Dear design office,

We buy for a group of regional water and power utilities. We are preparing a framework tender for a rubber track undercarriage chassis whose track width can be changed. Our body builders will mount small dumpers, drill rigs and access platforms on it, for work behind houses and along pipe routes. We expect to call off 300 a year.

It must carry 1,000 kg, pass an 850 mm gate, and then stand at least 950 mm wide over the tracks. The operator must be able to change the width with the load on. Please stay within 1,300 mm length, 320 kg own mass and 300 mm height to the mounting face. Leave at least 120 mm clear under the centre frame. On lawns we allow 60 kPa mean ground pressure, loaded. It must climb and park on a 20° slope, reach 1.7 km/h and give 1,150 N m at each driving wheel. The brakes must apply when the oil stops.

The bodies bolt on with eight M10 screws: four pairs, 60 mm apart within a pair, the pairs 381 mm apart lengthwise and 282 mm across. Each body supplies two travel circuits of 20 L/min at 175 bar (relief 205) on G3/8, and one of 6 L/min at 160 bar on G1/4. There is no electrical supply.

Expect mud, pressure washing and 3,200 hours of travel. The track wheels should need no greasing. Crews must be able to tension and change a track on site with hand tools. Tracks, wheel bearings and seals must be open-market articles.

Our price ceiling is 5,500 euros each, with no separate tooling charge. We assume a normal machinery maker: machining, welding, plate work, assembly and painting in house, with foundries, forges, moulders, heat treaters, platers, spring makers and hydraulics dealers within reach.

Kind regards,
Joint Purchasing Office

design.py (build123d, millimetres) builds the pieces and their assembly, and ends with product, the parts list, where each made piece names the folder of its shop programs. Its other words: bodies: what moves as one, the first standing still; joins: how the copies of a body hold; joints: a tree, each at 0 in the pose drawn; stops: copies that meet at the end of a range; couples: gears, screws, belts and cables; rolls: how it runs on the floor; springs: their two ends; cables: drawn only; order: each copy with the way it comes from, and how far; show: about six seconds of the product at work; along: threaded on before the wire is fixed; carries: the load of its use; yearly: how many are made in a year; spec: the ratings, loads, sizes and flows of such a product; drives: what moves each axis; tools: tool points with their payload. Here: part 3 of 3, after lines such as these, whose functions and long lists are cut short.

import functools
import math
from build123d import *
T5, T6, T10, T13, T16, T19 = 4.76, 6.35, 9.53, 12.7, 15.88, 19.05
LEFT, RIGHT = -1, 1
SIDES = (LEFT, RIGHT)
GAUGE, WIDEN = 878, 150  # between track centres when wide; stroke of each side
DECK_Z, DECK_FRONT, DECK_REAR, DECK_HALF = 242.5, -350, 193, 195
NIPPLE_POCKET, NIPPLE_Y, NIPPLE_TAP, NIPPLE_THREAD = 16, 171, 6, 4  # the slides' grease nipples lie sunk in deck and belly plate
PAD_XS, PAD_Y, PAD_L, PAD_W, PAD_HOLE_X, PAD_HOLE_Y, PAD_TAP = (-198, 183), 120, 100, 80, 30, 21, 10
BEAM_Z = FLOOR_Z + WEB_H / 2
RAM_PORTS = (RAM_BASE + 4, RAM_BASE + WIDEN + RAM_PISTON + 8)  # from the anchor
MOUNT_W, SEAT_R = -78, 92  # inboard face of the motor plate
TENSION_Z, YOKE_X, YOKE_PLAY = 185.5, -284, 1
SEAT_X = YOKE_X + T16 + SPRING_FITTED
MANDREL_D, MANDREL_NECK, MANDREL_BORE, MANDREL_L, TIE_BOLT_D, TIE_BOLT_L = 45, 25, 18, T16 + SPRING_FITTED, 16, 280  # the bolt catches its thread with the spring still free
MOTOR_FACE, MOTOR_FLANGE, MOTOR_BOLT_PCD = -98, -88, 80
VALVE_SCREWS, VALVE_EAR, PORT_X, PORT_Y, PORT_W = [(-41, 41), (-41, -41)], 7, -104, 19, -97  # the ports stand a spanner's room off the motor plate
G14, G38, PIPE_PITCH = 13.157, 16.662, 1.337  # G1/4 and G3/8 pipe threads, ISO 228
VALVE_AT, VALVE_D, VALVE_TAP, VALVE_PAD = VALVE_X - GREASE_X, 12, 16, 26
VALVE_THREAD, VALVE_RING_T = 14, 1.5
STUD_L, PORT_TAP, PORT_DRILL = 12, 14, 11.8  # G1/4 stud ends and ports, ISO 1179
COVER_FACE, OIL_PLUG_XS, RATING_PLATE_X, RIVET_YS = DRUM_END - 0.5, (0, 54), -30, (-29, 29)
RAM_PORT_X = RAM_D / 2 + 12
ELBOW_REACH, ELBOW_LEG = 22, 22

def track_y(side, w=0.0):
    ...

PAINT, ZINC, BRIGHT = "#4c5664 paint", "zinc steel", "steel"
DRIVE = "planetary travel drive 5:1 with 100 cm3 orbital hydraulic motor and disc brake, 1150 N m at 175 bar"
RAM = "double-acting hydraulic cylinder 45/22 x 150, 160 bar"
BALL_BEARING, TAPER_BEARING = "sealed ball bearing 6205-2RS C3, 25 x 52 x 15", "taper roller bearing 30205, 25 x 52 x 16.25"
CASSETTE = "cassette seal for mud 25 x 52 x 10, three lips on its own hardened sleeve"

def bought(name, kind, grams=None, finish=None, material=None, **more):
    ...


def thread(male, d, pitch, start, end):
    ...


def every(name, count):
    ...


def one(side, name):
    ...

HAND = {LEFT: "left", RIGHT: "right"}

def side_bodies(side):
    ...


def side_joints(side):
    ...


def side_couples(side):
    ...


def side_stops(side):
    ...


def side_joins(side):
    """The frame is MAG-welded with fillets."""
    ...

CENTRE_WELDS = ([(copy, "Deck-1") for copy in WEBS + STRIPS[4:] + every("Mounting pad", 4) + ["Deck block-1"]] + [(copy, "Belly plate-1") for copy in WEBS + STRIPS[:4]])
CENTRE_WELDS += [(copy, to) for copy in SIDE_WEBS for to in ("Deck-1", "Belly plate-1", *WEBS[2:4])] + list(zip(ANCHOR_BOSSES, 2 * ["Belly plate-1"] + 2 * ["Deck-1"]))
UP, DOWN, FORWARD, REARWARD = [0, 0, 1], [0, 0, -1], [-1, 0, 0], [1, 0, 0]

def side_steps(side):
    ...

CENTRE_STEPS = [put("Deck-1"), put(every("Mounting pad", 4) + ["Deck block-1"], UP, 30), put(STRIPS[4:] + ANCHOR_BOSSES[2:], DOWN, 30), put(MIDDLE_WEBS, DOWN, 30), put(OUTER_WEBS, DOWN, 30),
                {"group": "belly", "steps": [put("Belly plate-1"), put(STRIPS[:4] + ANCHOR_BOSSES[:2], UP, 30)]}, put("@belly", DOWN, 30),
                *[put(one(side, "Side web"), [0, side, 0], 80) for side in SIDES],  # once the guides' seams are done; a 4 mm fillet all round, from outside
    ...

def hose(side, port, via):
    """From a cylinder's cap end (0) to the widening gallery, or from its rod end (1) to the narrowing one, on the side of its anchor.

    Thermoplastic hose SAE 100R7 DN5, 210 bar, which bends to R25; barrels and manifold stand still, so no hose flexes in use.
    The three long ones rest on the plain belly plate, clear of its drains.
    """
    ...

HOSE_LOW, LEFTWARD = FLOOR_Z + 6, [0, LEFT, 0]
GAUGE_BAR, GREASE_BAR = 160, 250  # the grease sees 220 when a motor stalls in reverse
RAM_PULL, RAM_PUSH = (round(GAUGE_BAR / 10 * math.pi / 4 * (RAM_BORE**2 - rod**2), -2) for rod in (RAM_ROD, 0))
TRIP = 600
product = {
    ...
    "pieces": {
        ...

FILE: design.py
        **bought("Motor case", DRIVE, 2400, PAINT, "cast iron", threads=[thread(False, 8, 1.25, (x, y, MOTOR_FLANGE), (x, y, MOUNT_W)) for x, y in VALVE_SCREWS]),
        **bought("Gear cover", DRIVE, 1150, PAINT, "cast iron", threads=[thread(False, 10, 1, (x, 0, COVER_FACE - 3), (x, 0, 68)) for x in OIL_PLUG_XS]),
        **bought("Oil plug", DRIVE, 8, PAINT, "steel", threads=[thread(True, 10, 1, (0, 0, 0), (0, 0, -8))]), **bought("Rating plate", DRIVE, 4, PAINT, "aluminium"),
        **bought("Bearing nut", DRIVE, 100, BRIGHT, "steel", threads=[thread(False, 100, 2, (0, 0, 14), (0, 0, 23))]),
        **{key: value for name, grams in (("Main bearing inner", 130), ("Main bearing outer", 190), ("Fixed seal ring", 190), ("Turning seal ring", 190), ("Sun shaft", 400),
                                          ("Planet", 380), ("Needle cage", 40), ("Carrier plate", 300), ("Brake plate", 60), ("Brake piston", 440), ("Brake spring", 140), ("Motor rotor", 580))
           for key, value in bought(name, DRIVE, grams, BRIGHT, "steel").items()},
        **bought("Brake disc", DRIVE, 55, "bronze", "sintered bronze"), **bought("Cover ring", DRIVE, 35, "blackened steel", "steel"), **bought("Cover seal", DRIVE, 2, "black rubber", "rubber NBR"),
        **bought("Valve block", "counterbalance valve for the travel motor, G3/8, 210 bar", 1000, PAINT, "cast iron",
                 threads=[thread(False, G38, PIPE_PITCH, (PORT_X, s * PORT_Y, PORT_W), (PORT_X + 12, s * PORT_Y, PORT_W)) for s in SIDES]),
        **bought("Port cap", "threaded protective cap G3/8", 5, "#d8232f plastic", "HDPE", threads=[thread(True, G38, PIPE_PITCH, (0, 0, 0), (0, 0, -10))]),
        **bought("Port plug", "threaded protective cap G1/4", 2, "#d8232f plastic", "HDPE", threads=[thread(True, G14, PIPE_PITCH, (0, 0, 0), (0, 0, -7))]),
        **bought("Ram barrel", RAM, 2450, PAINT, "steel", threads=[thread(False, G14, PIPE_PITCH, (RAM_PORT_X, y, 0), (RAM_PORT_X - PORT_TAP, y, 0)) for y in RAM_PORTS]),
        **bought("Ram rod", RAM, 1130, "chrome", "steel"),
        **bought("Hose end", "crimped hose fitting DN5, swivelling G1/4 stud with its captive seal", 45, ZINC, "steel", threads=[thread(True, G14, PIPE_PITCH, (0, 0, 0), (0, 0, -STUD_L))]),
        **bought("Banjo", "crimped banjo fitting DN5 with G1/4 hollow bolt and captive seals", 70, ZINC, "steel", threads=[thread(True, G14, PIPE_PITCH, (0, 0, 0), (0, 0, -STUD_L))]),
        **bought("Port elbow", "adjustable elbow G1/4 male to G1/4 female, with lock nut and seal", 85, ZINC, "steel",
                 threads=[thread(True, G14, PIPE_PITCH, (0, 0, 0), (0, 0, -STUD_L)), thread(False, G14, PIPE_PITCH, (ELBOW_LEG, 0, ELBOW_REACH), (ELBOW_LEG - PORT_TAP, 0, ELBOW_REACH))]),
        **bought("Grease nipple", "grease nipple DIN 71412 A M6", 3, ZINC, "steel", threads=[thread(True, NIPPLE_TAP, 1, (0, 0, 0), (0, 0, -NIPPLE_THREAD))]),
        **bought("Grease valve", "track adjuster grease valve M12", 44, ZINC, "steel", threads=[thread(True, VALVE_D, 1.75, (0, 0, 0), (0, 0, -VALVE_THREAD))]),
        **bought("Valve ring", "sealing ring DIN 7603 A 12 x 18 x 1.5", 2, "copper", "copper"),
        **bought("Anchor split pin", "split pin ISO 1234 6.3 x 40", 12, ZINC, "steel", set=True), **bought("Rod split pin", "split pin ISO 1234 6.3 x 32", 10, ZINC, "steel", set=True),
        **bought("Bearing inner", BALL_BEARING, 40, BRIGHT, "steel"), **bought("Bearing outer", BALL_BEARING, 90, BRIGHT, "steel"),
        **bought("Taper cone", TAPER_BEARING, 100, BRIGHT, "steel"), **bought("Taper cup", TAPER_BEARING, 50, BRIGHT, "steel"),
        **bought("Bearing shim", "support ring DIN 988 25 x 35 x 2", 7, BRIGHT, "spring steel"),
        **bought("Shaft circlip", "circlip DIN 471 25 x 1.2", 2, "blackened steel", "spring steel", flexible=True),
        **bought("Lip seal", CASSETTE, 24, "black rubber", "rubber NBR"), **bought("Seal sleeve", CASSETTE, 16, BRIGHT, "rubber NBR"),  # both are rubber on a steel core
        **bought("Piston seal", "polyurethane U-cup rod seal 35 x 43 x 5.8, 400 bar", 3, "#2b5fa8 rubber", "TPU"),
        **bought("Back-up ring", "split back-up ring 35 x 43 x 2", 1, "white plastic", "acetal (POM)", flexible=True),
        **bought("Piston wiper", "steel-cased wiper 35 x 45 x 7/10", 12, "black rubber", "rubber NBR"),
        **bought("Roller washer", "ISO7089 M14", finish=ZINC), **bought("Roller nut", "ISO7040 M14", finish=ZINC),
        **bought("Tie washer", "heavy washer DIN 7349 17 x 40 x 6", 48, ZINC, "steel"), **bought("Tie bolt", f"ISO4017 M16x{TIE_BOLT_L}"), **bought("Set screw", "ISO4026 M8x16"), **bought("Axle screw", "ISO4026 M6x16"),
        **bought("Hub screw", "ISO4762 M10x30", finish=PAINT), **bought("Sprocket screw", "ISO4762 M8x30", finish=PAINT),
        **bought("Valve screw", "ISO4762 M8x16", finish=PAINT), **bought("Manifold screw", "ISO4762 M8x20"),
    },
    "bodies": {"centre frame": ["Deck-1"], **side_bodies(LEFT), **side_bodies(RIGHT)},
    "joins": [[a, b, "weld"] for a, b in CENTRE_WELDS] + side_joins(LEFT) + side_joins(RIGHT),
    "joints": side_joints(LEFT) + side_joints(RIGHT),
    "stops": side_stops(LEFT) + side_stops(RIGHT),
    "couples": side_couples(LEFT) + side_couples(RIGHT),
    "springs": [{"copy": one(side, "Recoil spring"), "from": [f"{HAND[side]} yoke", [YOKE_X + T16, track_y(side), TENSION_Z]], "to": [f"{HAND[side]} piston", [SEAT_X, track_y(side), TENSION_Z]]} for side in SIDES],
    "drives": [*[{"joint": f"{HAND[side]} sprocket", "by": [one(side, "Motor case"), one(side, "Motor rotor")], "rated": 1150, "peak": 1350, "speed": 240, "brake": True} for side in SIDES],
               *[{"joint": f"{HAND[side]} gauge", "by": [one(side, "Ram barrel"), one(side, "Ram rod")], "rated": RAM_PULL, "peak": RAM_PULL, "speed": 32} for side in SIDES]],
    "tools": [{"on": "Deck-1", "at": [(PAD_XS[0] + PAD_XS[1]) / 2, 0, DECK_Z + T19], "payload_kg": 1000}],
    "carries": [{"on": every("Mounting pad", 4), "newtons": 9810}],
    "rolls": {"along": [-1, 0, 0], "wheels": [[f"{HAND[side]} sprocket", one(side, "Sprocket")] for side in SIDES]},
    # Supply, from the host machine: oil only, no electrics.
    #   Travel: two spools, 20 L/min at 175 bar each (205 bar peak), to the two capped G3/8 ports of each valve block; 40 rpm, 1.9 km/h.
    #     The host's hoses come through the guard's cover on elbows, behind the end plate's wing.
    #   Brakes: spring-applied, lifted by the travel pressure; centring a spool or stopping the pump shuts the counterbalance valve and applies them.
    #   Gauge: one spool, 6 L/min at 160 bar, to the two capped G1/4 elbows under the hatch. The cylinders have no brake: the host's pilot check valves hold them,
    #     and since they are fed in parallel, the machine works fully narrow or fully wide
    "cables": [hose(LEFT, 0, [((-115, 140, HOSE_LOW), REARWARD), ((30, 128, HOSE_LOW), REARWARD)]), hose(LEFT, 1, [((-105, 55, HOSE_LOW), REARWARD), ((6, 92, HOSE_LOW), REARWARD)]),
               hose(RIGHT, 0, [((30, -136, BEAM_Z - 2), REARWARD)]), hose(RIGHT, 1, [((-22, 5, HOSE_LOW), LEFTWARD), ((-22, -58, HOSE_LOW), LEFTWARD), ((10, -90, HOSE_LOW), REARWARD)])],
    # Tightening, all with thread locker but the lock nuts and the valve: hub screws (12.9) 70 N m, sprocket screws (12.9) 35, tie bolts 100, roller nuts 80, grease valves 45, other M8 screws 20.
    "order": CENTRE_STEPS + side_steps(LEFT) + side_steps(RIGHT),
    "show": [{"move": {"left gauge": -WIDEN, "right gauge": -WIDEN}, "seconds": 1.4}, {"move": {"roll": TRIP}, "seconds": 1.7},
             {"move": {"left gauge": 0, "right gauge": 0}, "seconds": 1.4}, {"move": {"roll": 0}, "seconds": 1.7}],
    "spec": {"size": [1150, 1058, 313], "grams": 245000,
             "mates": [["Port elbow-1", "G1/4"], ["Mounting pad-1", "M10"]],
             "loads": [*[{"joint": f"{HAND[side]} sprocket", "newton_metres": 1150} for side in SIDES], *[{"joint": f"{HAND[side]} gauge", "newtons": RAM_PUSH} for side in SIDES],
                       *[{"in": one(side, "Grease cylinder"), "bar": GREASE_BAR} for side in SIDES], {"in": "Manifold-1", "bar": GAUGE_BAR}]},
}
